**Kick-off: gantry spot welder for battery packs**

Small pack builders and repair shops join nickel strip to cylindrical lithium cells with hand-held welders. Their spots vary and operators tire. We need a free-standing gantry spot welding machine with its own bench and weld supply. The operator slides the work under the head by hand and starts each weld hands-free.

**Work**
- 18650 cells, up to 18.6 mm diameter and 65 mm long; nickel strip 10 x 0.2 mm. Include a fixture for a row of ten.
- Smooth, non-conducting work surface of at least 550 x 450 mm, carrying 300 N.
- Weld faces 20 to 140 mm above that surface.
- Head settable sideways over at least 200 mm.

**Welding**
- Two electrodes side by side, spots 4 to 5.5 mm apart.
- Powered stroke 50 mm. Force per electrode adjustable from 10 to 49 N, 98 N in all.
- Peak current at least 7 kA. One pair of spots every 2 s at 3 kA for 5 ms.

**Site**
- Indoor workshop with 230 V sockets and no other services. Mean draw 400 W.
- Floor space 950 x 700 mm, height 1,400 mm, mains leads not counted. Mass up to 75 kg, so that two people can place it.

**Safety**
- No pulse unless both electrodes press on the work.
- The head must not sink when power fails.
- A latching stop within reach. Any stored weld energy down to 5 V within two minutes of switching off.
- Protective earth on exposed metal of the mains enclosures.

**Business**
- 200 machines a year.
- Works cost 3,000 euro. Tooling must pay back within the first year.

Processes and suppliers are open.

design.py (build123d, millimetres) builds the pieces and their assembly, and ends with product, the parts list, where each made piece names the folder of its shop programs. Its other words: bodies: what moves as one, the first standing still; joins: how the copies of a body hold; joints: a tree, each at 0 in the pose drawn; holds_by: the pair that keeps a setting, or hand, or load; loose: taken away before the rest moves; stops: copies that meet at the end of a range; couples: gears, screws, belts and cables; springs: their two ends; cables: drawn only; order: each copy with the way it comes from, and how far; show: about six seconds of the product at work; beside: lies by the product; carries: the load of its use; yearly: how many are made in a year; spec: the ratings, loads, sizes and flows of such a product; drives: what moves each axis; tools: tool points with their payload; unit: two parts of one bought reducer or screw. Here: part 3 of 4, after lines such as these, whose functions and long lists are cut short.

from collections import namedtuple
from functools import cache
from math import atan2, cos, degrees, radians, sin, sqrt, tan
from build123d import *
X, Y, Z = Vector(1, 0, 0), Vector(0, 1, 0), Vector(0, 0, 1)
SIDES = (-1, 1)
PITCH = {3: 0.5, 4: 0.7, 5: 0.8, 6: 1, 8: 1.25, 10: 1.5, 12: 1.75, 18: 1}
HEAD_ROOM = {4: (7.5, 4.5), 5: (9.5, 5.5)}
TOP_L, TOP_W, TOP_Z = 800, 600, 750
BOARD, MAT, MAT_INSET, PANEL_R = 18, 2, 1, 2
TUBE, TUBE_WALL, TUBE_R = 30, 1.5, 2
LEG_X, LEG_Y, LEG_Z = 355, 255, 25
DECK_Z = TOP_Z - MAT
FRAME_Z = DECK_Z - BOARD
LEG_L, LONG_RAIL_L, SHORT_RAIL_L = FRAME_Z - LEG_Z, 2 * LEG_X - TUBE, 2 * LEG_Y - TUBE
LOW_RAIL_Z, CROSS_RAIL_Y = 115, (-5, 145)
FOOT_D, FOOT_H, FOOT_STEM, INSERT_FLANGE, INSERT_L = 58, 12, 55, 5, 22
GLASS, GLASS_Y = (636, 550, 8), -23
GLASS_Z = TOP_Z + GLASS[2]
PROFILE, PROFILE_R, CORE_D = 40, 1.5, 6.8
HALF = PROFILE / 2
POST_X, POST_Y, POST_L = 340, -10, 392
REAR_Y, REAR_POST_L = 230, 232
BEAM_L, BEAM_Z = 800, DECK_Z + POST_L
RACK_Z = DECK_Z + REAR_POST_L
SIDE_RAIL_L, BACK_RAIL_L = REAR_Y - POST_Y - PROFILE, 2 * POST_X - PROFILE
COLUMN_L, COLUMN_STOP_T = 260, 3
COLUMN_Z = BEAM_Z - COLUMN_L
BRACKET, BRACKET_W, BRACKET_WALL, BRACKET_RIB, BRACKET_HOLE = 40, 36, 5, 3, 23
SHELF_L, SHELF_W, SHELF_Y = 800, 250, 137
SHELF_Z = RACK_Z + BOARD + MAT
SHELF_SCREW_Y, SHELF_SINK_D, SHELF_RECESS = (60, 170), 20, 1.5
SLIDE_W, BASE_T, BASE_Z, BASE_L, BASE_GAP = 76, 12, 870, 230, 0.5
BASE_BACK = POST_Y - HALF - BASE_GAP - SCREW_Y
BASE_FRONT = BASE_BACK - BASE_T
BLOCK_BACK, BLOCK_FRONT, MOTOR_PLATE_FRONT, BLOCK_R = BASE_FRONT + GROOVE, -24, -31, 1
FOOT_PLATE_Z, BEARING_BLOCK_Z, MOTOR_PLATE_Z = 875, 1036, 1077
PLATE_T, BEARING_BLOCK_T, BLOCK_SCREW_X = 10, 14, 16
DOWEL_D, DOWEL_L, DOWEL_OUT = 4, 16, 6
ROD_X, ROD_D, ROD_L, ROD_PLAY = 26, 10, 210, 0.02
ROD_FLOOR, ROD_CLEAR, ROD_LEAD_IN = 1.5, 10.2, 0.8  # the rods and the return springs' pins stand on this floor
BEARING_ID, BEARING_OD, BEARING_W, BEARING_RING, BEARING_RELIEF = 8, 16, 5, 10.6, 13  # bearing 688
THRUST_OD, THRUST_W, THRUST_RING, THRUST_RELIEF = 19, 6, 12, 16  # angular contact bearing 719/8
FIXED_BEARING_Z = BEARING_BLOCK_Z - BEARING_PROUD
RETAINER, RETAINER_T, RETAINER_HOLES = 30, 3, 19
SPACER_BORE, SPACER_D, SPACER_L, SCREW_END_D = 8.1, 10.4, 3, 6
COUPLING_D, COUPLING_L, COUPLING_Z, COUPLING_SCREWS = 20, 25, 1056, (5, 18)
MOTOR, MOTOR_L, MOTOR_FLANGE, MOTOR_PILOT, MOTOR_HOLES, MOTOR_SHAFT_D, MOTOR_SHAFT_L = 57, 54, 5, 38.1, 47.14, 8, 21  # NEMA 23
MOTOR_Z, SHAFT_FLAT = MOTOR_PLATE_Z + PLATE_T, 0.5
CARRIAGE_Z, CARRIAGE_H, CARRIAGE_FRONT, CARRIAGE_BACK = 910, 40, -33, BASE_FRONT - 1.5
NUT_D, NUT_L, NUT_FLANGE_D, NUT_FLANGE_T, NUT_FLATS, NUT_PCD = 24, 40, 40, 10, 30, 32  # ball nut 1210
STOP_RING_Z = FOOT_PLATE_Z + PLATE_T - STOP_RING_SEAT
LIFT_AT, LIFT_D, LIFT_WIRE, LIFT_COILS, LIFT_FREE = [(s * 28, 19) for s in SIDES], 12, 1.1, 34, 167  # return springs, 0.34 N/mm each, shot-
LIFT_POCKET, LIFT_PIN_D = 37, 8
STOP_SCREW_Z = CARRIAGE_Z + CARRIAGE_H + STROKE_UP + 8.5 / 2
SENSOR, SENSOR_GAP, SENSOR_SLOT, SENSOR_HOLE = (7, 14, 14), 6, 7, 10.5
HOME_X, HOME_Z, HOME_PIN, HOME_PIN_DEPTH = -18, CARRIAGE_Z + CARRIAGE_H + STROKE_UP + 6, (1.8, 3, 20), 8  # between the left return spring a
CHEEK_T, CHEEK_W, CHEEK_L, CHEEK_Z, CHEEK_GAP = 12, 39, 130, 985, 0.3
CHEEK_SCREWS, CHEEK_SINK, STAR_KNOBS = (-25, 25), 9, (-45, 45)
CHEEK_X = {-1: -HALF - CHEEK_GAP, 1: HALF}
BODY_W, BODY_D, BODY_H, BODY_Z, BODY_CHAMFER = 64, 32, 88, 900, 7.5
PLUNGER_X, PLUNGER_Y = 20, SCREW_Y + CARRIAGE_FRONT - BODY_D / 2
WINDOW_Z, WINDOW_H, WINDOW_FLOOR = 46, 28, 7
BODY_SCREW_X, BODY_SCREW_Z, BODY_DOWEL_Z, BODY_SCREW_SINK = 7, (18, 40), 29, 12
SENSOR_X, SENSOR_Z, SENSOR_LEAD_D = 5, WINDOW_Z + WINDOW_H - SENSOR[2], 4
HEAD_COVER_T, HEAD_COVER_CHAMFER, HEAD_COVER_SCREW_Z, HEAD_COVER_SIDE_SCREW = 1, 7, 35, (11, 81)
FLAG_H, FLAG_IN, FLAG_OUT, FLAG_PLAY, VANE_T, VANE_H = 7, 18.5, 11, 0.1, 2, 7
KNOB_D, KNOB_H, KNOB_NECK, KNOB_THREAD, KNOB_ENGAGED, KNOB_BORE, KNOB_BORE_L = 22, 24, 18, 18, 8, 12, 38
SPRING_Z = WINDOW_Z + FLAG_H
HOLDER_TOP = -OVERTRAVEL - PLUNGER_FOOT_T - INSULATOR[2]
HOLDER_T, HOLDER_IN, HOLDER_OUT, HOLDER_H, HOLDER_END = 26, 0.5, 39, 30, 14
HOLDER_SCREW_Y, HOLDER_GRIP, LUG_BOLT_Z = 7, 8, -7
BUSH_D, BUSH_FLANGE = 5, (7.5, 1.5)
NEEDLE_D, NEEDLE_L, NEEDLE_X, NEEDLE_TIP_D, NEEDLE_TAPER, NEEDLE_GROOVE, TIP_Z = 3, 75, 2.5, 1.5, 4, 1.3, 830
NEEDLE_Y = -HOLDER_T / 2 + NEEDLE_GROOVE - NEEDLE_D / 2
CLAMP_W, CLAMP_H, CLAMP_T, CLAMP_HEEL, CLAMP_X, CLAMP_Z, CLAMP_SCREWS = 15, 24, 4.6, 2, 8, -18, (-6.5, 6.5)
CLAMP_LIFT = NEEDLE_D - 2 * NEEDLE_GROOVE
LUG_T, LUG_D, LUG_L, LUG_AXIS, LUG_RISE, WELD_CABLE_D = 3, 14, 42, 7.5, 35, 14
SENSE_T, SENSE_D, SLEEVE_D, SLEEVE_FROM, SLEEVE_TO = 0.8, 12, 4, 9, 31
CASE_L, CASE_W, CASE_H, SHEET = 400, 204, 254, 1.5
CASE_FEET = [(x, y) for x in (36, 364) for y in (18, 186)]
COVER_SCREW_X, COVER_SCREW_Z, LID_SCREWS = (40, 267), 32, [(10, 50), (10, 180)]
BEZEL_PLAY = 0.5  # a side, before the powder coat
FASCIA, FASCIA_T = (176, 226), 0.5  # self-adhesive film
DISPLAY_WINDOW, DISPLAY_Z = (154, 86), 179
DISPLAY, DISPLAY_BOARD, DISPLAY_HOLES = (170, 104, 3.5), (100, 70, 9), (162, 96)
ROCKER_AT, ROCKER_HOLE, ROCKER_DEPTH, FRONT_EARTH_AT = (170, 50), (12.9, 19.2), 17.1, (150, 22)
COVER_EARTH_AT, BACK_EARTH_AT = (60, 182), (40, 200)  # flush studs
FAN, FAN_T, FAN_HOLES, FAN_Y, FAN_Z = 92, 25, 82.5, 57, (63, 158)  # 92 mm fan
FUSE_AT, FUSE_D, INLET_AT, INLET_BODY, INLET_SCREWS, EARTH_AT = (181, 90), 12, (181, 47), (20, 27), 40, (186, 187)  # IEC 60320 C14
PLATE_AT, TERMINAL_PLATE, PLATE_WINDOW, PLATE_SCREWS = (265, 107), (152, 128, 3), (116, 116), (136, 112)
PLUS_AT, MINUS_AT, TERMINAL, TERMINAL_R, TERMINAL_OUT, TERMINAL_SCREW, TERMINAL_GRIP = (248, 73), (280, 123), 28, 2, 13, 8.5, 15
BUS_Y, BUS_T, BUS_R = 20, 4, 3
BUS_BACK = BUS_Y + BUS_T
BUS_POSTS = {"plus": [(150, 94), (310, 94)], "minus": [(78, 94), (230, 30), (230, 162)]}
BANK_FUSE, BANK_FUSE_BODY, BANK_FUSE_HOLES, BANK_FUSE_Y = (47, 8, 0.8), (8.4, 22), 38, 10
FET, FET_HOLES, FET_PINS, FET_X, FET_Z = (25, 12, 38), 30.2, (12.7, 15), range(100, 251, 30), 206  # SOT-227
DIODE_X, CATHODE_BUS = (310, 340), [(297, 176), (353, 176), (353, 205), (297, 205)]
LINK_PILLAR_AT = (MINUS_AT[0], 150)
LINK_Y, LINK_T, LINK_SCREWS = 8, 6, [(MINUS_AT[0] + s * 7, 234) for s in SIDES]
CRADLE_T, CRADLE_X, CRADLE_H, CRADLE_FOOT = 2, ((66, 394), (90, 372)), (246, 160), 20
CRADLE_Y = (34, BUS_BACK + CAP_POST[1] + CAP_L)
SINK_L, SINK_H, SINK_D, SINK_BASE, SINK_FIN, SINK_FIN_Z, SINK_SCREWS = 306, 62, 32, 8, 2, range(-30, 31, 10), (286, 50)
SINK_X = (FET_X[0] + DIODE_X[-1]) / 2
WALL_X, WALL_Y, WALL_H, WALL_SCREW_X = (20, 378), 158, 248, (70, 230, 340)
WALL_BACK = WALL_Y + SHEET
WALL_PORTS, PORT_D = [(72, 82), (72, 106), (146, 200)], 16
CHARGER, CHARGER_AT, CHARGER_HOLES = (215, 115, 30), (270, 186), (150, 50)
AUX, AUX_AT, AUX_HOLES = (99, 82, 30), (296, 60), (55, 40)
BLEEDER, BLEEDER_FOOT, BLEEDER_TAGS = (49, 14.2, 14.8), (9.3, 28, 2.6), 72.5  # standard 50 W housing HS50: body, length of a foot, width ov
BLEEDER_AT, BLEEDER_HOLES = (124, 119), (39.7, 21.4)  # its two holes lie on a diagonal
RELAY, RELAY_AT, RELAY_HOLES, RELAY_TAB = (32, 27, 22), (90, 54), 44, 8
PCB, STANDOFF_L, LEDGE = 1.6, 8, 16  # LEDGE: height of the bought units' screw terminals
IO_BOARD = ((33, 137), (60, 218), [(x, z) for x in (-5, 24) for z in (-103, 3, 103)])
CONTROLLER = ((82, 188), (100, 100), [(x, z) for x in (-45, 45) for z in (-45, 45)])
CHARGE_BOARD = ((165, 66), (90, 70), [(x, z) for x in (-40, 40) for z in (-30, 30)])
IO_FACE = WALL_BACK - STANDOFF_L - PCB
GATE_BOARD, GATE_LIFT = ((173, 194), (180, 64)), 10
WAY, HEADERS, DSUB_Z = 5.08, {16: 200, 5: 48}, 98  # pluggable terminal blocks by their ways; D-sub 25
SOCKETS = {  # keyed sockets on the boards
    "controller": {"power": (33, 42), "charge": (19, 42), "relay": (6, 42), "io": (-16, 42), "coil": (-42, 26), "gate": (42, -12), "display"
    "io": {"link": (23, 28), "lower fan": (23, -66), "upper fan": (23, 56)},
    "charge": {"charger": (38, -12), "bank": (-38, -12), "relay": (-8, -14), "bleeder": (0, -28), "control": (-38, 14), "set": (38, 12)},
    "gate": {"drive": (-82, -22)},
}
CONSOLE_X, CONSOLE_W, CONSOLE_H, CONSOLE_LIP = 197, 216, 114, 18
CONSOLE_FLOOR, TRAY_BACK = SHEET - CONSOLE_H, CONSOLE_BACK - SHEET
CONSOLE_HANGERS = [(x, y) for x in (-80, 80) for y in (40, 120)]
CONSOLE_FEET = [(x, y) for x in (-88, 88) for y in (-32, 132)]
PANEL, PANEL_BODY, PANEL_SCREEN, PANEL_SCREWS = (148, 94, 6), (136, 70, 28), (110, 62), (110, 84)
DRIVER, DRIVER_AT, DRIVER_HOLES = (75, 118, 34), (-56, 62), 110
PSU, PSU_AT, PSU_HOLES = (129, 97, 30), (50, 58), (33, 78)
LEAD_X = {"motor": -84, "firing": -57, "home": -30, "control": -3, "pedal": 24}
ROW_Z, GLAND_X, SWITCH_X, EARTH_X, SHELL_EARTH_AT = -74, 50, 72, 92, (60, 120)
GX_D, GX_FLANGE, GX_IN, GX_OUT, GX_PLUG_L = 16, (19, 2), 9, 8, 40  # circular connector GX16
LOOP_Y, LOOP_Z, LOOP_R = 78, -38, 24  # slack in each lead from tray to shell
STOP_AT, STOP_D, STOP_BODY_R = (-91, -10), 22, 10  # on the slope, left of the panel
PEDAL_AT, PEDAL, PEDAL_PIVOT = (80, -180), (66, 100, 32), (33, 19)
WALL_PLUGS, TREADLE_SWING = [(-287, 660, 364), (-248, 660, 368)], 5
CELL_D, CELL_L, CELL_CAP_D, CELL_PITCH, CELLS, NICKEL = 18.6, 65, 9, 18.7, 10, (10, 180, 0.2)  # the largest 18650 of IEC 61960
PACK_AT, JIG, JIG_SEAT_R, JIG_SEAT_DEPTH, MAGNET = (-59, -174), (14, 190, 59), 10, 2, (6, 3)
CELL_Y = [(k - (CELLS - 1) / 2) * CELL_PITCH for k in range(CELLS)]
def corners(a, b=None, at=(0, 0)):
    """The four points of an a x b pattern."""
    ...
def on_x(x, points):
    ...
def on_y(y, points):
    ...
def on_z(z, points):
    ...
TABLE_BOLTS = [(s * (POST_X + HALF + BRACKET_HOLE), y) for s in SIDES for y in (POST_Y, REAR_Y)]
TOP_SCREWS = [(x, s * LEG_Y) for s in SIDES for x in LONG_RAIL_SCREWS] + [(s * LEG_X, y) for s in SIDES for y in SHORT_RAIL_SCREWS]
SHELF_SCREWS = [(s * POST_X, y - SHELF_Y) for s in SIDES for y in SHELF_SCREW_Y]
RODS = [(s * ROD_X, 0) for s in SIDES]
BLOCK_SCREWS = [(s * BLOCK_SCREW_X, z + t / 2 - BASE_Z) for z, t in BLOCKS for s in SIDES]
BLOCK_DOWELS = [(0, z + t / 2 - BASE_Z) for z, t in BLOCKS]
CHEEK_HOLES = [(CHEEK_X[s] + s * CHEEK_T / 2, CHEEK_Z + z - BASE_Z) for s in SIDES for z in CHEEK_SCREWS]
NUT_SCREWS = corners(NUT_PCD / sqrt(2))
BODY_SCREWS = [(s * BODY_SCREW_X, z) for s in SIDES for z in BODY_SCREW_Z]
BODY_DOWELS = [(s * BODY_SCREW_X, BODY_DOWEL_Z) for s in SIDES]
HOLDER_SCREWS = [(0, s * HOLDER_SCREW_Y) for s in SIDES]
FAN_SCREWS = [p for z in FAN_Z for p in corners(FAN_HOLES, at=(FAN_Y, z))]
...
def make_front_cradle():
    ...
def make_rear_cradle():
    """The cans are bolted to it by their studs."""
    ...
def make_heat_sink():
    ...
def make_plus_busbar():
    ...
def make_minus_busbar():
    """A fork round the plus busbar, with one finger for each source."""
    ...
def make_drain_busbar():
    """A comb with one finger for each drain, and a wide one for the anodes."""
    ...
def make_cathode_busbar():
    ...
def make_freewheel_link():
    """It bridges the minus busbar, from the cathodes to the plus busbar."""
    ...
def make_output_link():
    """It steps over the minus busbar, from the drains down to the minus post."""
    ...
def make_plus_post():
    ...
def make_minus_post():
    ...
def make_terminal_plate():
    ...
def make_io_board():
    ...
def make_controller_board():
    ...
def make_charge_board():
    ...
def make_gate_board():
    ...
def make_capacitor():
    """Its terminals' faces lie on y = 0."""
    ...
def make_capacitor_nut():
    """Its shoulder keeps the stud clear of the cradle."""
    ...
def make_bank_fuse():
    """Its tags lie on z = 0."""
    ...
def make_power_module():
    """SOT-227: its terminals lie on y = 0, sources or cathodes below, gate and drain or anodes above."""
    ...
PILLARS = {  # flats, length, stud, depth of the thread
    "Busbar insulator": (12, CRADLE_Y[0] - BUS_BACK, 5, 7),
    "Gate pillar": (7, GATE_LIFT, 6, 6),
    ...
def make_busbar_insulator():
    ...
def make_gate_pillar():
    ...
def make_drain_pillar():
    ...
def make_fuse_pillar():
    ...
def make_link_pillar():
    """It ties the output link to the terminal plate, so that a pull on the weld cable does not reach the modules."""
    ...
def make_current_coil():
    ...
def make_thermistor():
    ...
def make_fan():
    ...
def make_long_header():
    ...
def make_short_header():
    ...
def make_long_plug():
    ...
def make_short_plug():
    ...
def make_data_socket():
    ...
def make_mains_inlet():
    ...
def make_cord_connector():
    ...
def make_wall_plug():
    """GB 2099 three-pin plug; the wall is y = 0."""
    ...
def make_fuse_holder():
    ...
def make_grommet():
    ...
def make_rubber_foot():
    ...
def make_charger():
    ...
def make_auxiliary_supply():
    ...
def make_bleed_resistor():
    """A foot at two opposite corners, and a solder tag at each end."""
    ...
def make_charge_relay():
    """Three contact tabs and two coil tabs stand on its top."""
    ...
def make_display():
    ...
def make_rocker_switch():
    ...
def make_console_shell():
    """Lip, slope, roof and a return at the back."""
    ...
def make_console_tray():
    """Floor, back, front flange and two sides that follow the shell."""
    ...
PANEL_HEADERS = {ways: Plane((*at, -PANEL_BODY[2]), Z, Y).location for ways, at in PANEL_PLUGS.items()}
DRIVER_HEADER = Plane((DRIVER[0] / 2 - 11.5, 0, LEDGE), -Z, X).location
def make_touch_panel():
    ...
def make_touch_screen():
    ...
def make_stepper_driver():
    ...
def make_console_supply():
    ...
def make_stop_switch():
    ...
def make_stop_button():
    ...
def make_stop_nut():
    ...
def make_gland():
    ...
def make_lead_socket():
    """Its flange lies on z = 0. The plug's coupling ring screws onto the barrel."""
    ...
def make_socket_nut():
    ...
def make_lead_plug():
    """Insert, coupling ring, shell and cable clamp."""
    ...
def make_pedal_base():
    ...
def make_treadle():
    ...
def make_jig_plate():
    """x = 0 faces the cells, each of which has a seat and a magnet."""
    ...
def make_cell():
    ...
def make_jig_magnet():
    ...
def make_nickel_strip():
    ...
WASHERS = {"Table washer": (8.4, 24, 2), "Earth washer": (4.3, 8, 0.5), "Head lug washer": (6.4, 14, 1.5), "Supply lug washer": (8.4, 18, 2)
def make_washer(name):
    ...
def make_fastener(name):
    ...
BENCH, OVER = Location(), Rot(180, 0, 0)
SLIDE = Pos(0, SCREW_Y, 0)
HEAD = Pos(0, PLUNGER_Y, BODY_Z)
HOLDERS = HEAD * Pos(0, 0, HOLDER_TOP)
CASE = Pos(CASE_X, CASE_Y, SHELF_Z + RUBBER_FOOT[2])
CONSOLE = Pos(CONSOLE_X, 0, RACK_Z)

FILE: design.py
PACK = Pos(*PACK_AT, GLASS_Z)


def laid(origin, x, z):
    return Plane(origin, x, z).location


def facing(axis, spots, frame=BENCH):
    """Places whose z points along the axis: for a screw, the side of its head."""
    return [frame * Plane(spot, z_dir=axis).location for spot in spots]


def raised(places, height):
    return [place * Pos(0, 0, height) for place in places]


def on_wall(at, y, axis):
    return CASE * laid((at[0], y, at[1]), X, axis)


def clinch_nuts(sheet, frame=CASE):
    return [place for holes in HOLES[sheet] if holes.kind == "clinch" for place in raised(facing(holes.along, holes.spots, frame), holes.depth)]


BRACKETS = (
    [laid((s * (POST_X + HALF), y, DECK_Z), X * s, Z) for s in SIDES for y in (POST_Y, REAR_Y)]
    + [laid((s * POST_X, y + way * HALF, RACK_Z - PROFILE), Y * way, -Z) for s in SIDES for y, way in ((POST_Y, 1), (REAR_Y, -1))]
    + [laid((s * (POST_X - HALF), y, z), X * -s, -Z) for y, z in ((REAR_Y, RACK_Z - PROFILE), (POST_Y, BEAM_Z)) for s in SIDES]
    + [laid((s * HALF, POST_Y, BEAM_Z), X * s, -Z) for s in SIDES]
)
UPRIGHT_SLOTS = [place * laid((0, 0, BRACKET_HOLE), Z, X) for place in BRACKETS]
LEVEL_SLOTS = [place * Pos(BRACKET_HOLE, 0, 0) for place in BRACKETS[4:]]
KNOB_SLOTS = [laid((HALF, POST_Y, CHEEK_Z + z), Z, X) for z in STAR_KNOBS]
LEGS = corners(2 * LEG_X, 2 * LEG_Y)
FOOT_BEARING = [SLIDE * Pos(0, 0, FOOT_PLATE_Z + PLATE_T - BEARING_W)]
THRUST_BEARINGS = [SLIDE * Pos(0, 0, FIXED_BEARING_Z + k * THRUST_W) for k in (0, 1)]
LIFTS = facing(Z, on_z(FOOT_PLATE_Z + PLATE_T, LIFT_AT), SLIDE)
SENSORS = [HEAD * Pos(s * SENSOR_X, WINDOW_FLOOR, SENSOR_Z) for s in SIDES] + [SLIDE * Pos(HOME_X, BASE_FRONT, HOME_Z)]
SPRING_SLIDES = [HEAD * Pos(s * PLUNGER_X, 0, 0) for s in SIDES]
BUSHES = [place * Pos(x, y, HOLDER_TOP - HOLDER_GRIP) for place in SPRING_SLIDES for x, y in HOLDER_SCREWS]
HEAD_LUGS = [HOLDERS * laid((s * HOLDER_OUT, 0, LUG_BOLT_Z), Y.rotate(Axis.X, LUG_RISE), X * s) for s in SIDES]
SENSE_LUGS = [HOLDERS * laid((s * (HOLDER_OUT + LUG_T), 0, LUG_BOLT_Z), Z, X * s) for s in SIDES]
POSTS = [CASE * Pos(x, -TERMINAL_OUT, z) for x, z in (PLUS_AT, MINUS_AT)]
SUPPLY_LUGS = [post * laid((0, 0, 0), way, -Y) for post, way in zip(POSTS, (-X, X.rotate(Axis.Y, LUG_RISE)))]
BOARDS = {
    "io": on_wall(IO_BOARD[0], IO_FACE + PCB, -Y),
    "controller": on_wall(CONTROLLER[0], WALL_Y + STANDOFF_L, Y),
    "charge": on_wall(CHARGE_BOARD[0], WALL_Y + STANDOFF_L, Y),
    "gate": on_wall(GATE_BOARD[0], BUS_BACK - GATE_LIFT, -Y),
}
HEADER_PLACES = {ways: on_wall((0, z), IO_FACE, -Y) for ways, z in HEADERS.items()}
INLET = CASE * Pos(0, *INLET_AT)
FACE = CONSOLE * SLOPE.location
STOP = [FACE * Pos(*STOP_AT)]
DRIVER_PLACE = CONSOLE * Pos(*DRIVER_AT, CONSOLE_FLOOR)
SOCKET_PLACES = facing(Y, on_y(TRAY_BACK, LEAD_SOCKETS), CONSOLE)
GLANDS = facing(Y, [(GLAND_X, TRAY_BACK, ROW_Z)], CONSOLE)
EARTH_SCREWS = facing(-X, on_x(0, [EARTH_AT]), CASE) + facing(Y, [(EARTH_X, TRAY_BACK, ROW_Z)], CONSOLE)
EARTH_STUDS = (facing(X, on_x(CASE_L, [FRONT_EARTH_AT]), CASE) + facing(Z, on_z(CASE_H, [COVER_EARTH_AT]), CASE)
               + facing(Y, on_y(CASE_W + SHEET, [BACK_EARTH_AT]), CASE) + facing(Z, on_z(0, [SHELL_EARTH_AT]), CONSOLE))
EARTH_INSIDES = raised([place * OVER for place in EARTH_SCREWS + EARTH_STUDS], SHEET)
CAP_TERMINALS = facing(-Y, on_y(BUS_Y, CAP_PLUS + CAP_MINUS), CASE)
RUBBER_FEET = facing(Z, on_z(0, CASE_FEET), CASE) + facing(Z, on_z(-CONSOLE_H, CONSOLE_FEET), CONSOLE)
JIG_PLATES = [PACK * Rot(0, 0, a) * Pos(CELL_D / 2 - JIG_SEAT_DEPTH, 0, 0) for a in (180, 0)]
BASE = SLIDE * Pos(0, 0, BASE_Z)

AT = {
    "Leg": [laid((x, y, LEG_Z + LEG_L / 2), Z, X) for x, y in LEGS],
    "Long rail": [Pos(0, s * LEG_Y, FRAME_Z - TUBE / 2) for s in SIDES],
    "Short rail": [laid((s * LEG_X, 0, FRAME_Z - TUBE / 2), Y, Z) for s in SIDES],
    "Low rail": [laid((s * LEG_X, 0, LOW_RAIL_Z), Y, Z) for s in SIDES],
    "Cross rail": [Pos(0, y, LOW_RAIL_Z) for y in CROSS_RAIL_Y],
    "Leg insert": facing(Z, on_z(LEG_Z, LEGS)),
    "Levelling foot": facing(Z, on_z(0, LEGS)),
    "Foot nut": facing(-Z, on_z(LEG_Z - INSERT_FLANGE, LEGS)),
    "Top": [Pos(0, 0, FRAME_Z)],
    "Top screw": facing(-Z, on_z(FRAME_Z - TUBE_WALL, TOP_SCREWS)),
    "Top mat": [Pos(0, 0, DECK_Z)],
    "Glass": [Pos(0, GLASS_Y, TOP_Z)],
    "Post": [Pos(s * POST_X, POST_Y, DECK_Z) for s in SIDES],
    "Rear post": [Pos(s * POST_X, REAR_Y, DECK_Z) for s in SIDES],
    "Beam": [laid((-BEAM_L / 2, POST_Y, BEAM_Z + HALF), Y, X)],
    "Side rail": [laid((s * POST_X, POST_Y + HALF, RACK_Z - HALF), X, Y) for s in SIDES],
    "Back rail": [laid((-BACK_RAIL_L / 2, REAR_Y, RACK_Z - HALF), Y, X)],
    "Corner bracket": BRACKETS[:-2],
    "Column bracket": BRACKETS[-2:],
    "Post T-nut": UPRIGHT_SLOTS,
    "Post screw": raised(UPRIGHT_SLOTS, BRACKET_WALL),
    "Rail T-nut": LEVEL_SLOTS,
    "Rail screw": raised(LEVEL_SLOTS, BRACKET_WALL),
    "Table bolt": facing(Z, on_z(DECK_Z + BRACKET_WALL, TABLE_BOLTS)),
    "Table washer": facing(-Z, on_z(FRAME_Z, TABLE_BOLTS)),
    "Table nut": facing(-Z, on_z(FRAME_Z - WASHERS["Table washer"][2], TABLE_BOLTS)),
    "Beam strip": [laid((-BEAM_L / 2, POST_Y - HALF, BEAM_Z + HALF), -Y, X)],
    "Post strip": [laid((s * POST_X, POST_Y - HALF, DECK_Z), -Y, Z) for s in SIDES],
    "Outer strip": [laid((s * (POST_X + HALF), POST_Y, DECK_Z + BRACKET), X * s, Z) for s in SIDES],
    "Rear strip": [laid((s * (POST_X + HALF), REAR_Y, DECK_Z + BRACKET), X * s, Z) for s in SIDES],
    "Rail strip": [laid((s * (POST_X + HALF), POST_Y + HALF, RACK_Z - HALF), X * s, Y) for s in SIDES],
    "End cap": [laid((s * BEAM_L / 2, POST_Y, BEAM_Z + HALF), Y, X * s) for s in SIDES],
    "Shelf": [Pos(0, SHELF_Y, RACK_Z)],
    "Shelf T-nut": [laid((x, SHELF_Y + y, RACK_Z), Y, Z) for x, y in SHELF_SCREWS],
    "Shelf screw": facing(Z, on_z(RACK_Z + BOARD - SHELF_RECESS - 1, shifted((0, SHELF_Y), SHELF_SCREWS))),
    "Shelf mat": [Pos(0, SHELF_Y, SHELF_Z - MAT)],
    "Column": [Pos(0, POST_Y, COLUMN_Z)],
    "Column stop": [Pos(0, POST_Y, COLUMN_Z - COLUMN_STOP_T)],
    "Column screw": facing(-Z, [(0, POST_Y, COLUMN_Z - COLUMN_STOP_T)]),
    "Base plate": [BASE],
    "Left cheek": [SLIDE * Pos(CHEEK_X[-1], BASE_BACK, CHEEK_Z)],
    "Right cheek": [SLIDE * Pos(CHEEK_X[1], BASE_BACK, CHEEK_Z)],
    "Cheek screw": facing(Y, on_y(BASE_BACK + CHEEK_W - CHEEK_SINK, CHEEK_HOLES), BASE),

    "Knob T-nut": KNOB_SLOTS,
    "Star knob": raised(KNOB_SLOTS, CHEEK_T),
    "Foot plate": [SLIDE * Pos(0, 0, FOOT_PLATE_Z)],
    "Bearing block": [SLIDE * Pos(0, 0, BEARING_BLOCK_Z)],
    "Motor plate": [SLIDE * Pos(0, 0, MOTOR_PLATE_Z)],
    "Block screw": facing(Y, on_y(BASE_BACK - HEAD_ROOM[5][1], BLOCK_SCREWS), BASE),
    "Block dowel": facing(Y, on_y(BLOCK_BACK - DOWEL_OUT, BLOCK_DOWELS), BASE),
    "Stop screw": facing(-Y, [(0, BASE_FRONT, STOP_SCREW_Z)], SLIDE),
    "Guide rod": facing(Z, on_z(FOOT_PLATE_Z + ROD_FLOOR, RODS), SLIDE),
    "Rod screw": facing(-Y, [(x, (ROD_PLAY - ROD_D) / 2 - 12, BEARING_BLOCK_Z + BEARING_BLOCK_T / 2) for x, _ in RODS], SLIDE),
    "Stop ring": facing(Z, on_z(STOP_RING_Z, RODS), SLIDE),
    "Return spring": LIFTS,
    "Spring guide pin": raised(LIFTS, ROD_FLOOR - PLATE_T),
    "Inner ring": FOOT_BEARING,
    "Outer ring": FOOT_BEARING,
    "Thrust inner ring": THRUST_BEARINGS,
    "Thrust outer ring": THRUST_BEARINGS,
    "Bearing retainer": [SLIDE * Pos(0, 0, FIXED_BEARING_Z - RETAINER_T)],
    "Retainer screw": facing(-Z, on_z(FIXED_BEARING_Z - RETAINER_T, corners(RETAINER_HOLES)), SLIDE),
    "Ball screw": [SLIDE * Pos(0, 0, FOOT_PLATE_Z + PLATE_T)],
    "Bearing spacer": [SLIDE * Pos(0, 0, FIXED_BEARING_Z + 2 * THRUST_W)],
    "Lock nut": [SLIDE * Pos(0, 0, FIXED_BEARING_Z + 2 * THRUST_W + SPACER_L)],
    "Coupling": [SLIDE * Pos(0, 0, COUPLING_Z)],
    "Coupling screw": facing(-Y, [(0, SHAFT_FLAT - d / 2 - 6, COUPLING_Z + z) for d, z in zip((SCREW_END_D, MOTOR_SHAFT_D), COUPLING_SCREWS)], SLIDE),
    "Motor": [SLIDE * Pos(0, 0, MOTOR_Z)],
    "Motor shaft": [SLIDE * Pos(0, 0, MOTOR_Z)],
    "Motor screw": facing(Z, on_z(MOTOR_Z + MOTOR_FLANGE, corners(MOTOR_HOLES)), SLIDE),
    "Carriage": [SLIDE * Pos(0, 0, CARRIAGE_Z)],
    "Carriage bushing": facing(Z, on_z(CARRIAGE_Z, RODS), SLIDE),
    "Ball nut": [SLIDE * Pos(0, 0, CARRIAGE_Z + CARRIAGE_H)],
    "Flange screw": facing(Z, on_z(CARRIAGE_Z + CARRIAGE_H + NUT_FLANGE_T, NUT_SCREWS), SLIDE),
    "Home pin": [SLIDE * Pos(HOME_X, BASE_FRONT - SENSOR[1] / 2, CARRIAGE_Z + CARRIAGE_H - HOME_PIN_DEPTH)],
    "Head body": [HEAD],
    "Head dowel": facing(-Y, on_y(BODY_D / 2 + 8, BODY_DOWELS), HEAD),
    "Head screw": facing(-Y, on_y(BODY_SCREW_SINK - BODY_D / 2, BODY_SCREWS), HEAD),
    "Head cover": [HEAD],
    "Head cover screw": facing(-Y, [(0, -BODY_D / 2 - HEAD_COVER_T, HEAD_COVER_SCREW_Z)], HEAD)
    + [place for s in SIDES for place in facing(X * s, on_x(s * (BODY_W / 2 + HEAD_COVER_T), [HEAD_COVER_SIDE_SCREW]), HEAD)],
    "Slot sensor": SENSORS,
    "Sensor screw": [place * laid((0, -SENSOR[1], SENSOR_HOLE), X, -Y) for place in SENSORS],
    "Plunger bushing": SPRING_SLIDES,
    "Plunger": SPRING_SLIDES,
    "Flag": [place * laid((0, 0, WINDOW_Z), X * s, Z) for place, s in zip(SPRING_SLIDES, SIDES)],
    "Flag screw": [place * laid((0, FLAG_PLAY - WINDOW_FLOOR, WINDOW_Z + FLAG_H / 2), X, -Y) for place in SPRING_SLIDES],
    "Force spring": raised(SPRING_SLIDES, SPRING_Z),
    "Force knob": raised(SPRING_SLIDES, BODY_H - KNOB_ENGAGED),
    "Insulator": raised(SPRING_SLIDES, HOLDER_TOP),
    "Left holder": [HOLDERS],
    "Right holder": [HOLDERS],
    "Shoulder bush": BUSHES,
    "Holder screw": raised([place * OVER for place in BUSHES], BUSH_FLANGE[1]),
    "Electrode": [laid((s * NEEDLE_X, PLUNGER_Y + NEEDLE_Y, TIP_Z), X * s, Z) for s in SIDES],
    "Clamp": [HOLDERS * laid((s * CLAMP_X, -HOLDER_T / 2, CLAMP_Z), X * s, Z * s) for s in SIDES],
    "Clamp screw": facing(-Y, [(s * CLAMP_X, -HOLDER_T / 2 - CLAMP_LIFT - CLAMP_T, CLAMP_Z + z) for s in SIDES for z in CLAMP_SCREWS], HOLDERS),
    "Head lug": HEAD_LUGS,
    "Sense lug": SENSE_LUGS,
    "Head lug washer": raised(SENSE_LUGS, SENSE_T),
    "Head lug bolt": raised(SENSE_LUGS, SENSE_T + WASHERS["Head lug washer"][2]),
    "Chassis": [CASE],
    "Chassis nut": clinch_nuts("chassis"),
    "Rubber foot": RUBBER_FEET,
    "Foot screw": raised([place * OVER for place in RUBBER_FEET], 4),
    "Fan": [CASE * Pos(SHEET, FAN_Y, z) for z in FAN_Z],
    "Fan screw": facing(-X, on_x(0, FAN_SCREWS), CASE),
    "Fan nut": facing(X, on_x(SHEET + FAN_T, FAN_SCREWS), CASE),
    "Mains inlet": [INLET],
    "Inlet screw": facing(-X, on_x(-3, INLET_HOLES), CASE),
    "Fuse holder": facing(-X, on_x(0, [FUSE_AT]), CASE),
    "Fuse nut": facing(X, on_x(SHEET, [FUSE_AT]), CASE),
    "Earth washer": EARTH_SCREWS + EARTH_INSIDES,
    "Earth screw": raised(EARTH_SCREWS, WASHERS["Earth washer"][2]),
    "Earth nut": raised(EARTH_INSIDES, WASHERS["Earth washer"][2]),
    "Partition": [CASE],
    "Partition nut": clinch_nuts("partition"),
    "Partition screw": facing(-Z, on_z(0, WALL_SCREWS), CASE),
    "Grommet": facing(Y, on_y(WALL_Y, WALL_PORTS), CASE),
    "Standoff": facing(-Y, on_y(WALL_BACK, IO_POSTS), CASE) + facing(Y, on_y(WALL_Y, REAR_POSTS), CASE),
    "IO board": [BOARDS["io"]],
    "Controller board": [BOARDS["controller"]],
    "Charge board": [BOARDS["charge"]],
    "Board screw": facing(-Y, on_y(IO_FACE, IO_POSTS), CASE) + facing(Y, on_y(WALL_Y + STANDOFF_L + PCB, REAR_POSTS), CASE),
    "Long header": [HEADER_PLACES[16]],
    "Short header": [HEADER_PLACES[5]],
    "Long plug": [HEADER_PLACES[16], FACE * PANEL_HEADERS[16], DRIVER_PLACE * DRIVER_HEADER],
    "Short plug": [HEADER_PLACES[5], FACE * PANEL_HEADERS[5]],
    "Data socket": [on_wall((SHEET + 1.5, DSUB_Z), IO_FACE, -Y)],
    "Charger": [on_wall(CHARGER_AT, WALL_BACK, Y)],
    "Charger screw": facing(-Y, on_y(WALL_Y, UNIT_SCREWS["charger"]), CASE),
    "Auxiliary supply": [on_wall(AUX_AT, WALL_BACK, Y)],
    "Auxiliary screw": facing(-Y, on_y(WALL_Y, UNIT_SCREWS["aux"]), CASE),
    "Bleed resistor": [on_wall(BLEEDER_AT, WALL_BACK, Y)],
    "Resistor screw": facing(Y, on_y(WALL_BACK + BLEEDER_FOOT[2], BLEEDER_SCREWS), CASE),
    "Charge relay": [on_wall(RELAY_AT, WALL_BACK, Y)],
    "Relay screw": facing(Y, on_y(WALL_BACK + 2, RELAY_SCREWS), CASE),
    "Front cradle": [CASE],
    "Rear cradle": [CASE],
    "Cradle nut": clinch_nuts("front_cradle") + clinch_nuts("rear_cradle"),
    "Cradle screw": facing(-Z, on_z(0, CRADLE_SCREWS[0] + CRADLE_SCREWS[1]), CASE),
    "Capacitor": [CASE * Pos(x, BUS_BACK, z) for x, z in CAPS],
    "Capacitor washer": CAP_TERMINALS,
    "Capacitor screw": raised(CAP_TERMINALS, WASHERS["Capacitor washer"][2]),
    "Capacitor nut": facing(Y, on_y(CRADLE_Y[1] + CRADLE_T, CAPS), CASE),
    "Heat sink": [CASE * Pos(SINK_X, CRADLE_Y[0] + CRADLE_T, FET_Z)],
    "Sink screw": facing(-Y, on_y(CRADLE_Y[0], corners(*SINK_SCREWS, at=(SINK_X, FET_Z))), CASE),
    "Thermistor": [CASE * Pos(sum(FET_X) / len(FET_X), CRADLE_Y[0] + 16, FET_Z + SINK_H / 2)],
    "MOSFET module": [CASE * Pos(x, BUS_BACK, FET_Z) for x in FET_X],
    "Diode module": [CASE * Pos(x, BUS_BACK, FET_Z) for x in DIODE_X],
    "Module screw": facing(-Y, on_y(CRADLE_Y[0], FET_SCREWS), CASE),
    "Busbar insulator": facing(-Y, on_y(CRADLE_Y[0], BUS_POSTS["plus"] + BUS_POSTS["minus"]) + on_y(BUS_Y, [FUSE_LOAD]), CASE),
    "Plus busbar": [CASE],
    "Minus busbar": [CASE],
    "Drain busbar": [CASE],
    "Cathode busbar": [CASE],
    "Busbar screw": facing(-Y, on_y(BUS_Y, [p for p in BUS_POSTS["plus"] + BUS_POSTS["minus"] + DRAINS + SOURCES + ANODES + CATHODES if p not in (FUSE_LIVE, DRAIN_TAP)]), CASE),
    "Fuse pillar": facing(-Y, on_y(BUS_Y, [FUSE_LIVE]), CASE),
    "Bank fuse": [on_wall((FUSE_LOAD[0] + BANK_FUSE_HOLES / 2, FUSE_LOAD[1]), BANK_FUSE_Y, -Y)],
    "Bank fuse screw": facing(-Y, on_y(BANK_FUSE_Y - BANK_FUSE[2], [FUSE_LIVE, FUSE_LOAD]), CASE),
    "Gate pillar": facing(-Y, on_y(BUS_BACK, GATES), CASE),
    "Return pillar": facing(-Y, on_y(BUS_BACK, GATE_RETURNS), CASE),
    "Drain pillar": facing(-Y, on_y(BUS_Y, [DRAIN_TAP]), CASE),
    "Gate board": [BOARDS["gate"]],
    "Gate screw": facing(-Y, on_y(BUS_BACK - GATE_LIFT - PCB, GATE_SCREWS), CASE),
    "Output link": [CASE],
    "Freewheel link": [CASE],
    "Link pillar": facing(-Y, on_y(LINK_Y, [LINK_PILLAR_AT]), CASE),
    "Pillar screw": facing(-Y, on_y(-TERMINAL_PLATE[2], [LINK_PILLAR_AT]), CASE),
    "Link screw": facing(-Y, on_y(LINK_Y + HEAD_ROOM[5][1], LINK_SCREWS + BRIDGE_SCREWS), CASE),
    "Cover": [CASE],
    "Cover nut": clinch_nuts("cover"),
    "Back panel": [CASE],
    "Back screw": facing(Y, on_y(CASE_W + SHEET, BACK_SCREWS), CASE),
    "Cover screw": facing(-Y, on_y(0, COVER_SCREWS), CASE) + facing(Z, on_z(CASE_H, LID_SCREWS), CASE),
    "Terminal plate": [CASE],
    "Current coil": [CASE * Pos(PLUS_AT[0], 0, PLUS_AT[1])],
    "Plate screw": facing(-Y, on_y(-TERMINAL_PLATE[2], corners(*PLATE_SCREWS, at=PLATE_AT)), CASE),
    "Plus post": POSTS[:1],
    "Minus post": POSTS[1:],
    "Terminal screw": [place for post, length in zip(POSTS, POST_LENGTH.values()) for place in facing(-Y, on_y(length - TERMINAL_GRIP, TERMINAL_SCREWS), post)],
    "Supply lug": SUPPLY_LUGS,
    "Supply lug washer": raised(SUPPLY_LUGS, LUG_T),
    "Supply lug bolt": raised(SUPPLY_LUGS, LUG_T + WASHERS["Supply lug washer"][2]),
    "Bezel": [CASE],
    "Bezel screw": facing(-Y, on_y(-SHEET - BEZEL_PLAY, BEZEL_SCREWS), CASE) + facing(Y, on_y(CASE_W + SHEET + BEZEL_PLAY, BACK_BEZEL_SCREWS), CASE),
    "Fascia": [CASE],
    "Earth stud": [place * OVER for place in EARTH_STUDS],
    "Display stud": facing(-X, on_x(CASE_L, DISPLAY_STUDS), CASE),
    "Display nut": facing(-X, on_x(CASE_L - SHEET - DISPLAY[2], DISPLAY_STUDS), CASE),
    "Display": [CASE * Pos(CASE_L - SHEET, CASE_W / 2, DISPLAY_Z)],
    "Rocker switch": [CASE * laid((CASE_L + FASCIA_T, *ROCKER_AT), Z, X), CONSOLE * laid((SWITCH_X, TRAY_BACK, ROW_Z), Z, Y)],
    "Cord connector": [INLET],
    "Wall plug": [Pos(WALL_PLUGS[0]), Pos(WALL_PLUGS[1]) * Rot(0, -50, 0)],
    "Console shell": [CONSOLE],
    "Hanger screw": facing(-Z, on_z(-SHEET, CONSOLE_HANGERS), CONSOLE),
    "Touch panel": [FACE],
    "Touch screen": raised([FACE], PANEL[2] - 2),
    "Panel screw": facing(-Z, on_z(-SHEET, corners(*PANEL_SCREWS)), FACE),
    "Console tray": [CONSOLE],
    "Tray nut": clinch_nuts("console_tray", CONSOLE),
    "Console screw": [place for holes in HOLES["console_shell"][1:3] for place in facing(-holes.along, holes.spots, CONSOLE)],
    "Stepper driver": [DRIVER_PLACE],
    "Driver screw": facing(Z, on_z(CONSOLE_FLOOR + 4, DRIVER_SCREWS), CONSOLE),
    "Console supply": [CONSOLE * laid((*PSU_AT, CONSOLE_FLOOR), -Y, Z)],
    "Supply screw": facing(-Z, on_z(-CONSOLE_H, corners(*PSU_HOLES, at=PSU_AT)), CONSOLE),
    "Stop switch": STOP,
    "Stop button": STOP,
    "Stop nut": raised([STOP[0] * OVER], SHEET),
    "Gland": GLANDS,
    "Gland nut": raised([place * OVER for place in GLANDS], SHEET),
    "Lead socket": SOCKET_PLACES,
    "Socket nut": raised([place * OVER for place in SOCKET_PLACES], SHEET),
    "Lead plug": SOCKET_PLACES,
    "Pedal base": [Pos(*PEDAL_AT, 0)],
    "Treadle": [Pos(*PEDAL_AT, 0)],
    "Jig plate": JIG_PLATES,
    "Jig magnet": [place for plate in JIG_PLATES for place in facing(X, [(JIG_SEAT_DEPTH, y, JIG[2] / 2) for y in CELL_Y], plate)],
    "Cell": [PACK * Pos(0, y, 0) for y in CELL_Y],
    "Nickel strip": [PACK * Pos(0, 0, CELL_L)],
}

# Screws that clamp only sheet, or bear on a rod, stretch too little to stay tight. All of these sizes are bought with a locking patch
PATCHED, PATCH = ("ISO7380 M3x6", "ISO7380 M3x8", "ISO7380 M4x6", "ISO4762 M4x10", "ISO4762 M4x12"), " with polyamide thread lock patch to DIN 267-28"
# The lock nut and the other screws of slide and head, but for the lug bolts, are set with thread locker
FASTENERS = {
    "Foot nut": "ISO4035 M10", "Top screw": "TAPPING 4.2x16", "Post screw": "ISO4762 M8x16", "Rail screw": "ISO4762 M8x16",
    "Table bolt": "ISO4762 M8x35", "Table nut": "ISO10511 M8", "Shelf screw": "ISO10642 M8x25",
    "Column screw": "ISO7380 M8x16", "Cheek screw": "ISO4762 M5x40", "Block screw": "ISO4762 M5x14", "Stop screw": "ISO4762 M5x12",
    "Rod screw": "ISO4762 M4x12", "Retainer screw": "ISO7380 M3x8", "Lock nut": "ISO4035 M8x1", "Coupling screw": "ISO4026 M4x6",
    "Motor screw": "ISO4762 M4x12", "Flange screw": "ISO4762 M4x16", "Head dowel": "ISO2338 4x16",
    "Block dowel": f"ISO2338 {DOWEL_D}x{DOWEL_L}", "Spring guide pin": f"ISO2338 {LIFT_PIN_D}x80",
    "Head screw": "ISO4762 M4x30", "Head cover screw": "ISO7380 M3x6", "Sensor screw": "ISO4762 M3x20", "Flag screw": "ISO4762 M3x10",
    "Holder screw": "ISO4762 M3x16", "Clamp screw": "ISO4762 M4x12", "Head lug bolt": "ISO4017 M6x14",
    "Foot screw": "ISO7380 M3x8", "Fan screw": "ISO7380 M4x35", "Fan nut": "ISO10511 M4", "Inlet screw": "ISO7380 M3x6",
    "Fuse nut": "ISO4035 M12x1.5", "Earth screw": "ISO7380 M4x12", "Earth nut": "ISO4032 M4", "Partition screw": "ISO7380 M3x6",
    "Standoff": "STANDOFF M3x8", "Board screw": "ISO7380 M3x6", "Charger screw": "ISO7380 M4x6", "Auxiliary screw": "ISO7380 M3x6",
    "Resistor screw": "ISO7380 M3x6", "Relay screw": "ISO7380 M3x6", "Cradle screw": "ISO7380 M4x6", "Capacitor screw": "ISO7380 M5x12", "Sink screw": "ISO4762 M4x10",
    "Module screw": "ISO4762 M4x10", "Busbar screw": "ISO7380 M4x10", "Gate screw": "ISO7380 M4x6", "Link screw": "ISO4762 M5x12",
    "Cover screw": "ISO7380 M3x6", "Plate screw": "ISO7380 M3x6", "Terminal screw": "ISO4762 M4x20", "Pillar screw": "ISO7380 M4x8",
    "Supply lug bolt": "ISO4017 M8x16", "Bezel screw": "ISO7380 M3x6", "Back screw": "ISO7380 M3x6", "Hanger screw": "TAPPING 4.2x16",
    "Panel screw": "ISO7380 M3x6", "Console screw": "ISO7380 M3x6", "Driver screw": "ISO7380 M3x8", "Supply screw": "ISO7380 M3x6",
    "Gland nut": "ISO4035 M12x1.5", "Display stud": "STUD M3x10", "Display nut": "ISO4032 M3", "Earth stud": "STUD M4x10", "Bank fuse screw": "ISO7380 M4x6",
    "Chassis nut": "CLINCH M3", "Cover nut": "CLINCH M3", "Partition nut": "CLINCH M3", "Tray nut": "CLINCH M3", "Cradle nut": "CLINCH M4",
}


def copies(name, piece=None):
    piece = piece or make_fastener(FASTENERS[name])
    return [place * piece for place in AT[name]]


if __name__ == "__main__":
    assembly = Compound(children=[
        *copies("Leg", make_leg()),  # Leg
        *copies("Long rail", make_long_rail()),  # Long rail
        *copies("Short rail", make_short_rail()),  # Short rail
        *copies("Low rail", make_low_rail()),  # Low rail
        *copies("Cross rail", make_cross_rail()),  # Cross rail
        *copies("Leg insert", make_leg_insert()),  # Leg insert
        *copies("Levelling foot", make_levelling_foot()),  # Levelling foot
        *copies("Foot nut"),  # Foot nut
        *copies("Top", make_top()),  # Top
        *copies("Top screw"),  # Top screw
        *copies("Top mat", make_top_mat()),  # Top mat
        *copies("Glass", make_glass()),  # Glass
        *copies("Post", make_post()),  # Post
        *copies("Rear post", make_rear_post()),  # Rear post
        *copies("Beam", make_beam()),  # Beam
        *copies("Side rail", make_side_rail()),  # Side rail
        *copies("Back rail", make_back_rail()),  # Back rail
        *copies("Corner bracket", make_corner_bracket()),  # Corner bracket
        *copies("Column bracket", make_column_bracket()),  # Column bracket
        *copies("Post T-nut", make_t_nut()),  # Post T-nut
        *copies("Post screw"),  # Post screw
        *copies("Rail T-nut", make_t_nut()),  # Rail T-nut
        *copies("Rail screw"),  # Rail screw
        *copies("Table bolt"),  # Table bolt
        *copies("Table washer", make_washer("Table washer")),  # Table washer
        *copies("Table nut"),  # Table nut
        *copies("Beam strip", make_beam_strip()),  # Beam strip
        *copies("Post strip", make_post_strip()),  # Post strip
        *copies("Outer strip", make_outer_strip()),  # Outer strip
        *copies("Rear strip", make_rear_strip()),  # Rear strip
        *copies("Rail strip", make_rail_strip()),  # Rail strip
        *copies("End cap", make_end_cap()),  # End cap
        *copies("Shelf", make_shelf()),  # Shelf
        *copies("Shelf T-nut", make_t_nut()),  # Shelf T-nut
        *copies("Shelf screw"),  # Shelf screw
        *copies("Shelf mat", make_shelf_mat()),  # Shelf mat
        *copies("Column", make_column()),  # Column
        *copies("Column stop", make_column_stop()),  # Column stop
        *copies("Column screw"),  # Column screw
        *copies("Base plate", make_base_plate()),  # Base plate
        *copies("Left cheek", make_left_cheek()),  # Left cheek
        *copies("Right cheek", make_right_cheek()),  # Right cheek
        *copies("Cheek screw"),  # Cheek screw
        *copies("Knob T-nut", make_t_nut()),  # Knob T-nut
        *copies("Star knob", make_star_knob()),  # Star knob
        *copies("Foot plate", make_foot_plate()),  # Foot plate
        *copies("Bearing block", make_bearing_block()),  # Bearing block
        *copies("Motor plate", make_motor_plate()),  # Motor plate
        *copies("Block screw"),  # Block screw
        *copies("Block dowel"),  # Block dowel
        *copies("Stop screw"),  # Stop screw
        *copies("Guide rod", make_guide_rod()),  # Guide rod
        *copies("Rod screw"),  # Rod screw
        *copies("Stop ring", make_stop_ring()),  # Stop ring
        *copies("Return spring", make_return_spring()),  # Return spring
        *copies("Spring guide pin"),  # Spring guide pin
        *copies("Inner ring", make_inner_ring()),  # Inner ring
        *copies("Outer ring", make_outer_ring()),  # Outer ring
        *copies("Thrust inner ring", make_thrust_inner_ring()),  # Thrust inner ring
        *copies("Thrust outer ring", make_thrust_outer_ring()),  # Thrust outer ring
        *copies("Bearing retainer", make_bearing_retainer()),  # Bearing retainer
        *copies("Retainer screw"),  # Retainer screw
        *copies("Ball screw", make_ball_screw()),  # Ball screw
        *copies("Bearing spacer", make_bearing_spacer()),  # Bearing spacer
        *copies("Lock nut"),  # Lock nut
        *copies("Coupling", make_coupling()),  # Coupling
        *copies("Coupling screw"),  # Coupling screw
        *copies("Motor", make_motor()),  # Motor
        *copies("Motor shaft", make_motor_shaft()),  # Motor shaft
        *copies("Motor screw"),  # Motor screw
        *copies("Carriage", make_carriage()),  # Carriage
        *copies("Carriage bushing", make_carriage_bushing()),  # Carriage bushing
        *copies("Ball nut", make_ball_nut()),  # Ball nut
        *copies("Flange screw"),  # Flange screw
        *copies("Home pin", make_home_pin()),  # Home pin
        *copies("Head body", make_head_body()),  # Head body
        *copies("Head dowel"),  # Head dowel
        *copies("Head screw"),  # Head screw
        *copies("Head cover", make_head_cover()),  # Head cover
        *copies("Head cover screw"),  # Head cover screw
        *copies("Slot sensor", make_slot_sensor()),  # Slot sensor
        *copies("Sensor screw"),  # Sensor screw
        *copies("Plunger bushing", make_plunger_bushing()),  # Plunger bushing
        *copies("Plunger", make_plunger()),  # Plunger
        *copies("Flag", make_flag()),  # Flag
        *copies("Flag screw"),  # Flag screw
        *copies("Force spring", make_force_spring()),  # Force spring
        *copies("Force knob", make_force_knob()),  # Force knob
        *copies("Insulator", make_insulator()),  # Insulator
        *copies("Left holder", make_left_holder()),  # Left holder
        *copies("Right holder", make_right_holder()),  # Right holder
        *copies("Shoulder bush", make_shoulder_bush()),  # Shoulder bush
        *copies("Holder screw"),  # Holder screw
        *copies("Electrode", make_electrode()),  # Electrode
        *copies("Clamp", make_clamp()),  # Clamp
        *copies("Clamp screw"),  # Clamp screw
        *copies("Head lug", make_head_lug()),  # Head lug
        *copies("Sense lug", make_sense_lug()),  # Sense lug
        *copies("Head lug washer", make_washer("Head lug washer")),  # Head lug washer
        *copies("Head lug bolt"),  # Head lug bolt
        *copies("Chassis", make_chassis()),  # Chassis
        *copies("Chassis nut"),  # Chassis nut
        *copies("Rubber foot", make_rubber_foot()),  # Rubber foot
        *copies("Foot screw"),  # Foot screw
        *copies("Fan", make_fan()),  # Fan
        *copies("Fan screw"),  # Fan screw
        *copies("Fan nut"),  # Fan nut
        *copies("Mains inlet", make_mains_inlet()),  # Mains inlet
        *copies("Inlet screw"),  # Inlet screw
        *copies("Fuse holder", make_fuse_holder()),  # Fuse holder
        *copies("Fuse nut"),  # Fuse nut
        *copies("Earth washer", make_washer("Earth washer")),  # Earth washer
        *copies("Earth screw"),  # Earth screw
        *copies("Earth nut"),  # Earth nut
        *copies("Partition", make_partition()),  # Partition
        *copies("Partition nut"),  # Partition nut
        *copies("Partition screw"),  # Partition screw
        *copies("Grommet", make_grommet()),  # Grommet
        *copies("Standoff"),  # Standoff
        *copies("IO board", make_io_board()),  # IO board
        *copies("Controller board", make_controller_board()),  # Controller board
        *copies("Charge board", make_charge_board()),  # Charge board
        *copies("Board screw"),  # Board screw

        *copies("Long header", make_long_header()),  # Long header
        *copies("Short header", make_short_header()),  # Short header
        *copies("Long plug", make_long_plug()),  # Long plug
        *copies("Short plug", make_short_plug()),  # Short plug
        *copies("Data socket", make_data_socket()),  # Data socket
        *copies("Charger", make_charger()),  # Charger
        *copies("Charger screw"),  # Charger screw
        *copies("Auxiliary supply", make_auxiliary_supply()),  # Auxiliary supply
        *copies("Auxiliary screw"),  # Auxiliary screw
        *copies("Bleed resistor", make_bleed_resistor()),  # Bleed resistor
        *copies("Resistor screw"),  # Resistor screw
        *copies("Charge relay", make_charge_relay()),  # Charge relay
        *copies("Relay screw"),  # Relay screw
        *copies("Front cradle", make_front_cradle()),  # Front cradle
        *copies("Rear cradle", make_rear_cradle()),  # Rear cradle
        *copies("Cradle nut"),  # Cradle nut
        *copies("Cradle screw"),  # Cradle screw
        *copies("Capacitor", make_capacitor()),  # Capacitor
        *copies("Capacitor washer", make_washer("Capacitor washer")),  # Capacitor washer
        *copies("Capacitor screw"),  # Capacitor screw
        *copies("Capacitor nut", make_capacitor_nut()),  # Capacitor nut
        *copies("Heat sink", make_heat_sink()),  # Heat sink
        *copies("Sink screw"),  # Sink screw
        *copies("Thermistor", make_thermistor()),  # Thermistor
        *copies("MOSFET module", make_power_module()),  # MOSFET module
        *copies("Diode module", make_power_module()),  # Diode module
        *copies("Module screw"),  # Module screw
        *copies("Busbar insulator", make_busbar_insulator()),  # Busbar insulator
        *copies("Plus busbar", make_plus_busbar()),  # Plus busbar
        *copies("Minus busbar", make_minus_busbar()),  # Minus busbar
        *copies("Drain busbar", make_drain_busbar()),  # Drain busbar
        *copies("Cathode busbar", make_cathode_busbar()),  # Cathode busbar
        *copies("Busbar screw"),  # Busbar screw
        *copies("Fuse pillar", make_fuse_pillar()),  # Fuse pillar
        *copies("Bank fuse", make_bank_fuse()),  # Bank fuse
        *copies("Bank fuse screw"),  # Bank fuse screw
        *copies("Gate pillar", make_gate_pillar()),  # Gate pillar
        *copies("Return pillar", make_gate_pillar()),  # Return pillar
        *copies("Drain pillar", make_drain_pillar()),  # Drain pillar
        *copies("Gate board", make_gate_board()),  # Gate board
        *copies("Gate screw"),  # Gate screw
        *copies("Output link", make_output_link()),  # Output link
        *copies("Freewheel link", make_freewheel_link()),  # Freewheel link
        *copies("Link pillar", make_link_pillar()),  # Link pillar
        *copies("Pillar screw"),  # Pillar screw
        *copies("Link screw"),  # Link screw
        *copies("Cover", make_cover()),  # Cover
        *copies("Cover nut"),  # Cover nut
        *copies("Back panel", make_back_panel()),  # Back panel
        *copies("Back screw"),  # Back screw
        *copies("Cover screw"),  # Cover screw
        *copies("Terminal plate", make_terminal_plate()),  # Terminal plate
        *copies("Current coil", make_current_coil()),  # Current coil
        *copies("Plate screw"),  # Plate screw
        *copies("Plus post", make_plus_post()),  # Plus post
        *copies("Minus post", make_minus_post()),  # Minus post
        *copies("Terminal screw"),  # Terminal screw
        *copies("Supply lug", make_supply_lug()),  # Supply lug
        *copies("Supply lug washer", make_washer("Supply lug washer")),  # Supply lug washer
        *copies("Supply lug bolt"),  # Supply lug bolt
        *copies("Bezel", make_bezel()),  # Bezel
        *copies("Bezel screw"),  # Bezel screw
        *copies("Fascia", make_fascia()),  # Fascia
        *copies("Earth stud"),  # Earth stud
        *copies("Display stud"),  # Display stud
        *copies("Display nut"),  # Display nut
        *copies("Display", make_display()),  # Display
        *copies("Rocker switch", make_rocker_switch()),  # Rocker switch
        *copies("Cord connector", make_cord_connector()),  # Cord connector
        *copies("Wall plug", make_wall_plug()),  # Wall plug
        *copies("Console shell", make_console_shell()),  # Console shell
        *copies("Hanger screw"),  # Hanger screw
        *copies("Touch panel", make_touch_panel()),  # Touch panel
        *copies("Touch screen", make_touch_screen()),  # Touch screen
        *copies("Panel screw"),  # Panel screw
        *copies("Console tray", make_console_tray()),  # Console tray
        *copies("Tray nut"),  # Tray nut
        *copies("Console screw"),  # Console screw
        *copies("Stepper driver", make_stepper_driver()),  # Stepper driver
        *copies("Driver screw"),  # Driver screw
        *copies("Console supply", make_console_supply()),  # Console supply
        *copies("Supply screw"),  # Supply screw
        *copies("Stop switch", make_stop_switch()),  # Stop switch
        *copies("Stop button", make_stop_button()),  # Stop button
        *copies("Stop nut", make_stop_nut()),  # Stop nut
        *copies("Gland", make_gland()),  # Gland
        *copies("Gland nut"),  # Gland nut
        *copies("Lead socket", make_lead_socket()),  # Lead socket
        *copies("Socket nut", make_socket_nut()),  # Socket nut
        *copies("Lead plug", make_lead_plug()),  # Lead plug
        *copies("Pedal base", make_pedal_base()),  # Pedal base
        *copies("Treadle", make_treadle()),  # Treadle
        *copies("Jig plate", make_jig_plate()),  # Jig plate
        *copies("Jig magnet", make_jig_magnet()),  # Jig magnet
        *copies("Cell", make_cell()),  # Cell
        *copies("Nickel strip", make_nickel_strip()),  # Nickel strip
    ])


# ---- The product


def named(piece, *numbers):
    """The names of the given copies of a piece, or of all of them."""
    return [f"{piece}-{k}" for k in numbers or range(1, len(AT[piece]) + 1)]


def every(*pieces):
    return [name for piece in pieces for name in named(piece)]


def joined(names, others, how):
    return [[name, others if isinstance(others, str) else others[k], how] for k, name in enumerate(names)]


def made(material, finish, *pieces, **more):
    return {piece: {"folder": piece.lower().replace(" ", "_"), "material": material, "finish": finish, **more} for piece in pieces}


def bought(name, finish, material, grams, *threads, **more):
    return {"bought": name, "finish": finish, "material": material, "grams": grams, "threads": [t for some in threads for t in some], **more}


def standard(piece, **more):
    return {"bought": FASTENERS[piece] + PATCH * (FASTENERS[piece] in PATCHED), **more}


def thread(d, spots, along, length, male=False, pitch=None):
    return [{"male": male, "d": d, "pitch": pitch or PITCH[d], "from": spot, "to": Vector(spot) + along * length} for spot in spots]


def pillar_threads(piece):
    _, length, stud, depth = PILLARS[piece]
    return thread(4, ORIGIN, -Z, stud, True) + thread(4, [(0, 0, length)], -Z, depth)


def put(what, way=None, travel=40):
    names = what if isinstance(what, list) else named(what) if what in AT else [what]
    return {"put": names, **({"from": way, "travel": travel} if way is not None else {})}


def fasten(piece, *numbers, travel=30, way=1, singly=False):
    """Steps that bring fasteners in along their own axes."""
    steps = {}
    for name in named(piece, *numbers):
        axis = AT[piece][int(name.rpartition("-")[2]) - 1].z_axis.direction * way
        steps.setdefault((tuple(round(v, 4) for v in axis), singly and name), []).append(name)
    return [put(names, axis, travel) for (axis, _), names in steps.items()]


def earth_screw(k):
    return fasten("Earth washer", k, k + len(EARTH_SCREWS)) + fasten("Earth screw", k) + fasten("Earth nut", k)


def earth_stud(k):
    return fasten("Earth stud", k, way=-1) + fasten("Earth washer", k + 2 * len(EARTH_SCREWS)) + fasten("Earth nut", k + len(EARTH_SCREWS))


def group(name, steps, way=None, travel=40, path=None):
    """Steps that build a group aside and then bring it in."""
    return [{"group": name, "steps": steps}, {"put": ["@" + name], "path": path} if path else put("@" + name, way, travel)]


def spot(frame, *point):
    return (frame * Pos(*point)).position


def course(body, frame, *points):
    """Points of a cable on one body; a point may carry the cable's direction as its fourth entry."""
    return [(body, spot(frame, *p[:3]), spot(frame, *p[3]) - spot(frame, 0, 0, 0) if len(p) > 3 else None) for p in points]


def socket(board, name, way=1):
    """A cable's end in a board's socket: way 1 leaves it, -1 arrives."""
    return course("bench", BOARDS[board], (*SOCKETS[board][name], PCB, Z * way))


def cable(d, colour, *courses):
    points = [p for some in courses for p in some]
    chords = [(b[1] - a[1]).normalized() for a, b in zip(points, points[1:])]
    ways = [(a + b).normalized() for a, b in zip(chords[:1] + chords, chords + chords[-1:])]
    return {"d": d, "finish": colour + " rubber", "through": [[body, at, way if given is None else given] for (body, at, given), way in zip(points, ways)]}


def outside(*points):
    return course("bench", BENCH, *points)


def in_case(*points):
    return course("bench", CASE, *points)


def in_console(*points):
    return course("bench", CONSOLE, *points)


def to_plug(lead, dx=0):
    """A lead's end in its plug, behind the console."""
    return in_console((LEAD_X[lead] + dx, TRAY_BACK + GX_PLUG_L, ROW_Z, -Y))


def from_socket(lead):
    return in_console((LEAD_X[lead], TRAY_BACK - GX_IN, ROW_Z, -Y))


def terminal(plug, number, along, way=1):
    """A cable's end in a terminal block, so many ways from its middle: way 1 leaves it, -1 arrives."""
    return course("bench", AT[plug][number - 1], (-10, along * WAY, 5, X * -way))


def stop_contact(dx, z, way=1):
    return course("bench", STOP[0], (dx, sqrt(STOP_BODY_R ** 2 - dx ** 2), z, Y * way))


def slack(x, pitch):
    """One turn of a lead under the console's roof, so that the tray comes down with all leads on."""
    turn = [(-Z).rotate(Axis.X, -90 * k) for k in range(5)]
    return in_console(*[(x + pitch * k / 4, LOOP_Y + LOOP_R * out.Y, LOOP_Z + LOOP_R * out.Z, out.cross(X)) for k, out in enumerate(turn)])


def port(k, dx=0, dz=0):
    """Forward through one of the partition's grommets."""
    return in_case(*[(WALL_PORTS[k][0] + dx, WALL_Y + y, WALL_PORTS[k][1] + dz, -Y) for y in (5, -3)])


def spring_slide(k):
    return [f"{piece}-{k}" for piece in ("Plunger", "Flag", "Flag screw", "Insulator", "Electrode", "Clamp", "Head lug", "Sense lug", "Head lug washer", "Head lug bolt")] + [
        name for piece in ("Shoulder bush", "Holder screw", "Clamp screw") for name in named(piece, 2 * k - 1, 2 * k)]


def weld(cell):
    lands = GLASS_Z + CELL_L + NICKEL[2] - TIP_Z
    return [
        {"move": {"feed": PLUNGER_Y + NEEDLE_Y - PACK_AT[1] - CELL_Y[cell]}, "seconds": 0.4},
        {"move": {"pedal": TREADLE_SWING, "stroke": lands}, "seconds": 0.4},
        {"move": {"stroke": lands - 3, "left tip": 3, "right tip": 3}, "seconds": 0.3},
        {"move": {"pedal": 0, "stroke": lands, "left tip": 0, "right tip": 0}, "seconds": 0.2},
        {"move": {"stroke": 5}, "seconds": 0.2},
    ]


ORIGIN = [(0, 0, 0)]
WHITE, CREAM, GREY, BLUE = "#f1efe9 paint", "#ebe7dc paint", "#9a99a6 paint", "#35a4e4 paint"
BLACK, BLACK_ANODISED, ALUMINIUM, GREEN = "#1b1b1f paint", "#1b1b1f anodised", "aluminium", "#2fb573 plastic"
T_NUT = bought("T-slot nut, slot 8, M8", "zinc steel", "steel", 16, thread(8, [(0, 0, -1.5)], -Z, 9))
MOTOR_NAME = "closed-loop stepper motor NEMA 23, 24 V 3 A, 1 N m, with 1000-line encoder"
SCREW_NAME = "ball screw 1210, 12 x 10 lead, ends machined, with flanged nut"
THRUST_NAME = "angular contact ball bearing 719/8, 8 x 19 x 6, 30 degrees, matched in pairs with light preload"
PANEL_NAME = "5 inch touch panel with PLC, 24 V 6 W"
STOP_NAME = "latching emergency stop switch 22 mm, 2 NC, 10 A"
PEDAL_NAME = "foot switch TFS-201, 10 A"
HANDS = ("left", "right")

product = {
    "name": "Gantry spot welder",
    "yearly": 200,
    "pieces": {
        **made("mild steel S235", WHITE, "Leg", "Long rail", "Short rail", "Low rail", "Cross rail"),
        **made("plywood", WHITE, "Top", "Shelf"),
        **made("rubber NBR", "#2fae9f plastic", "Top mat", "Shelf mat"),
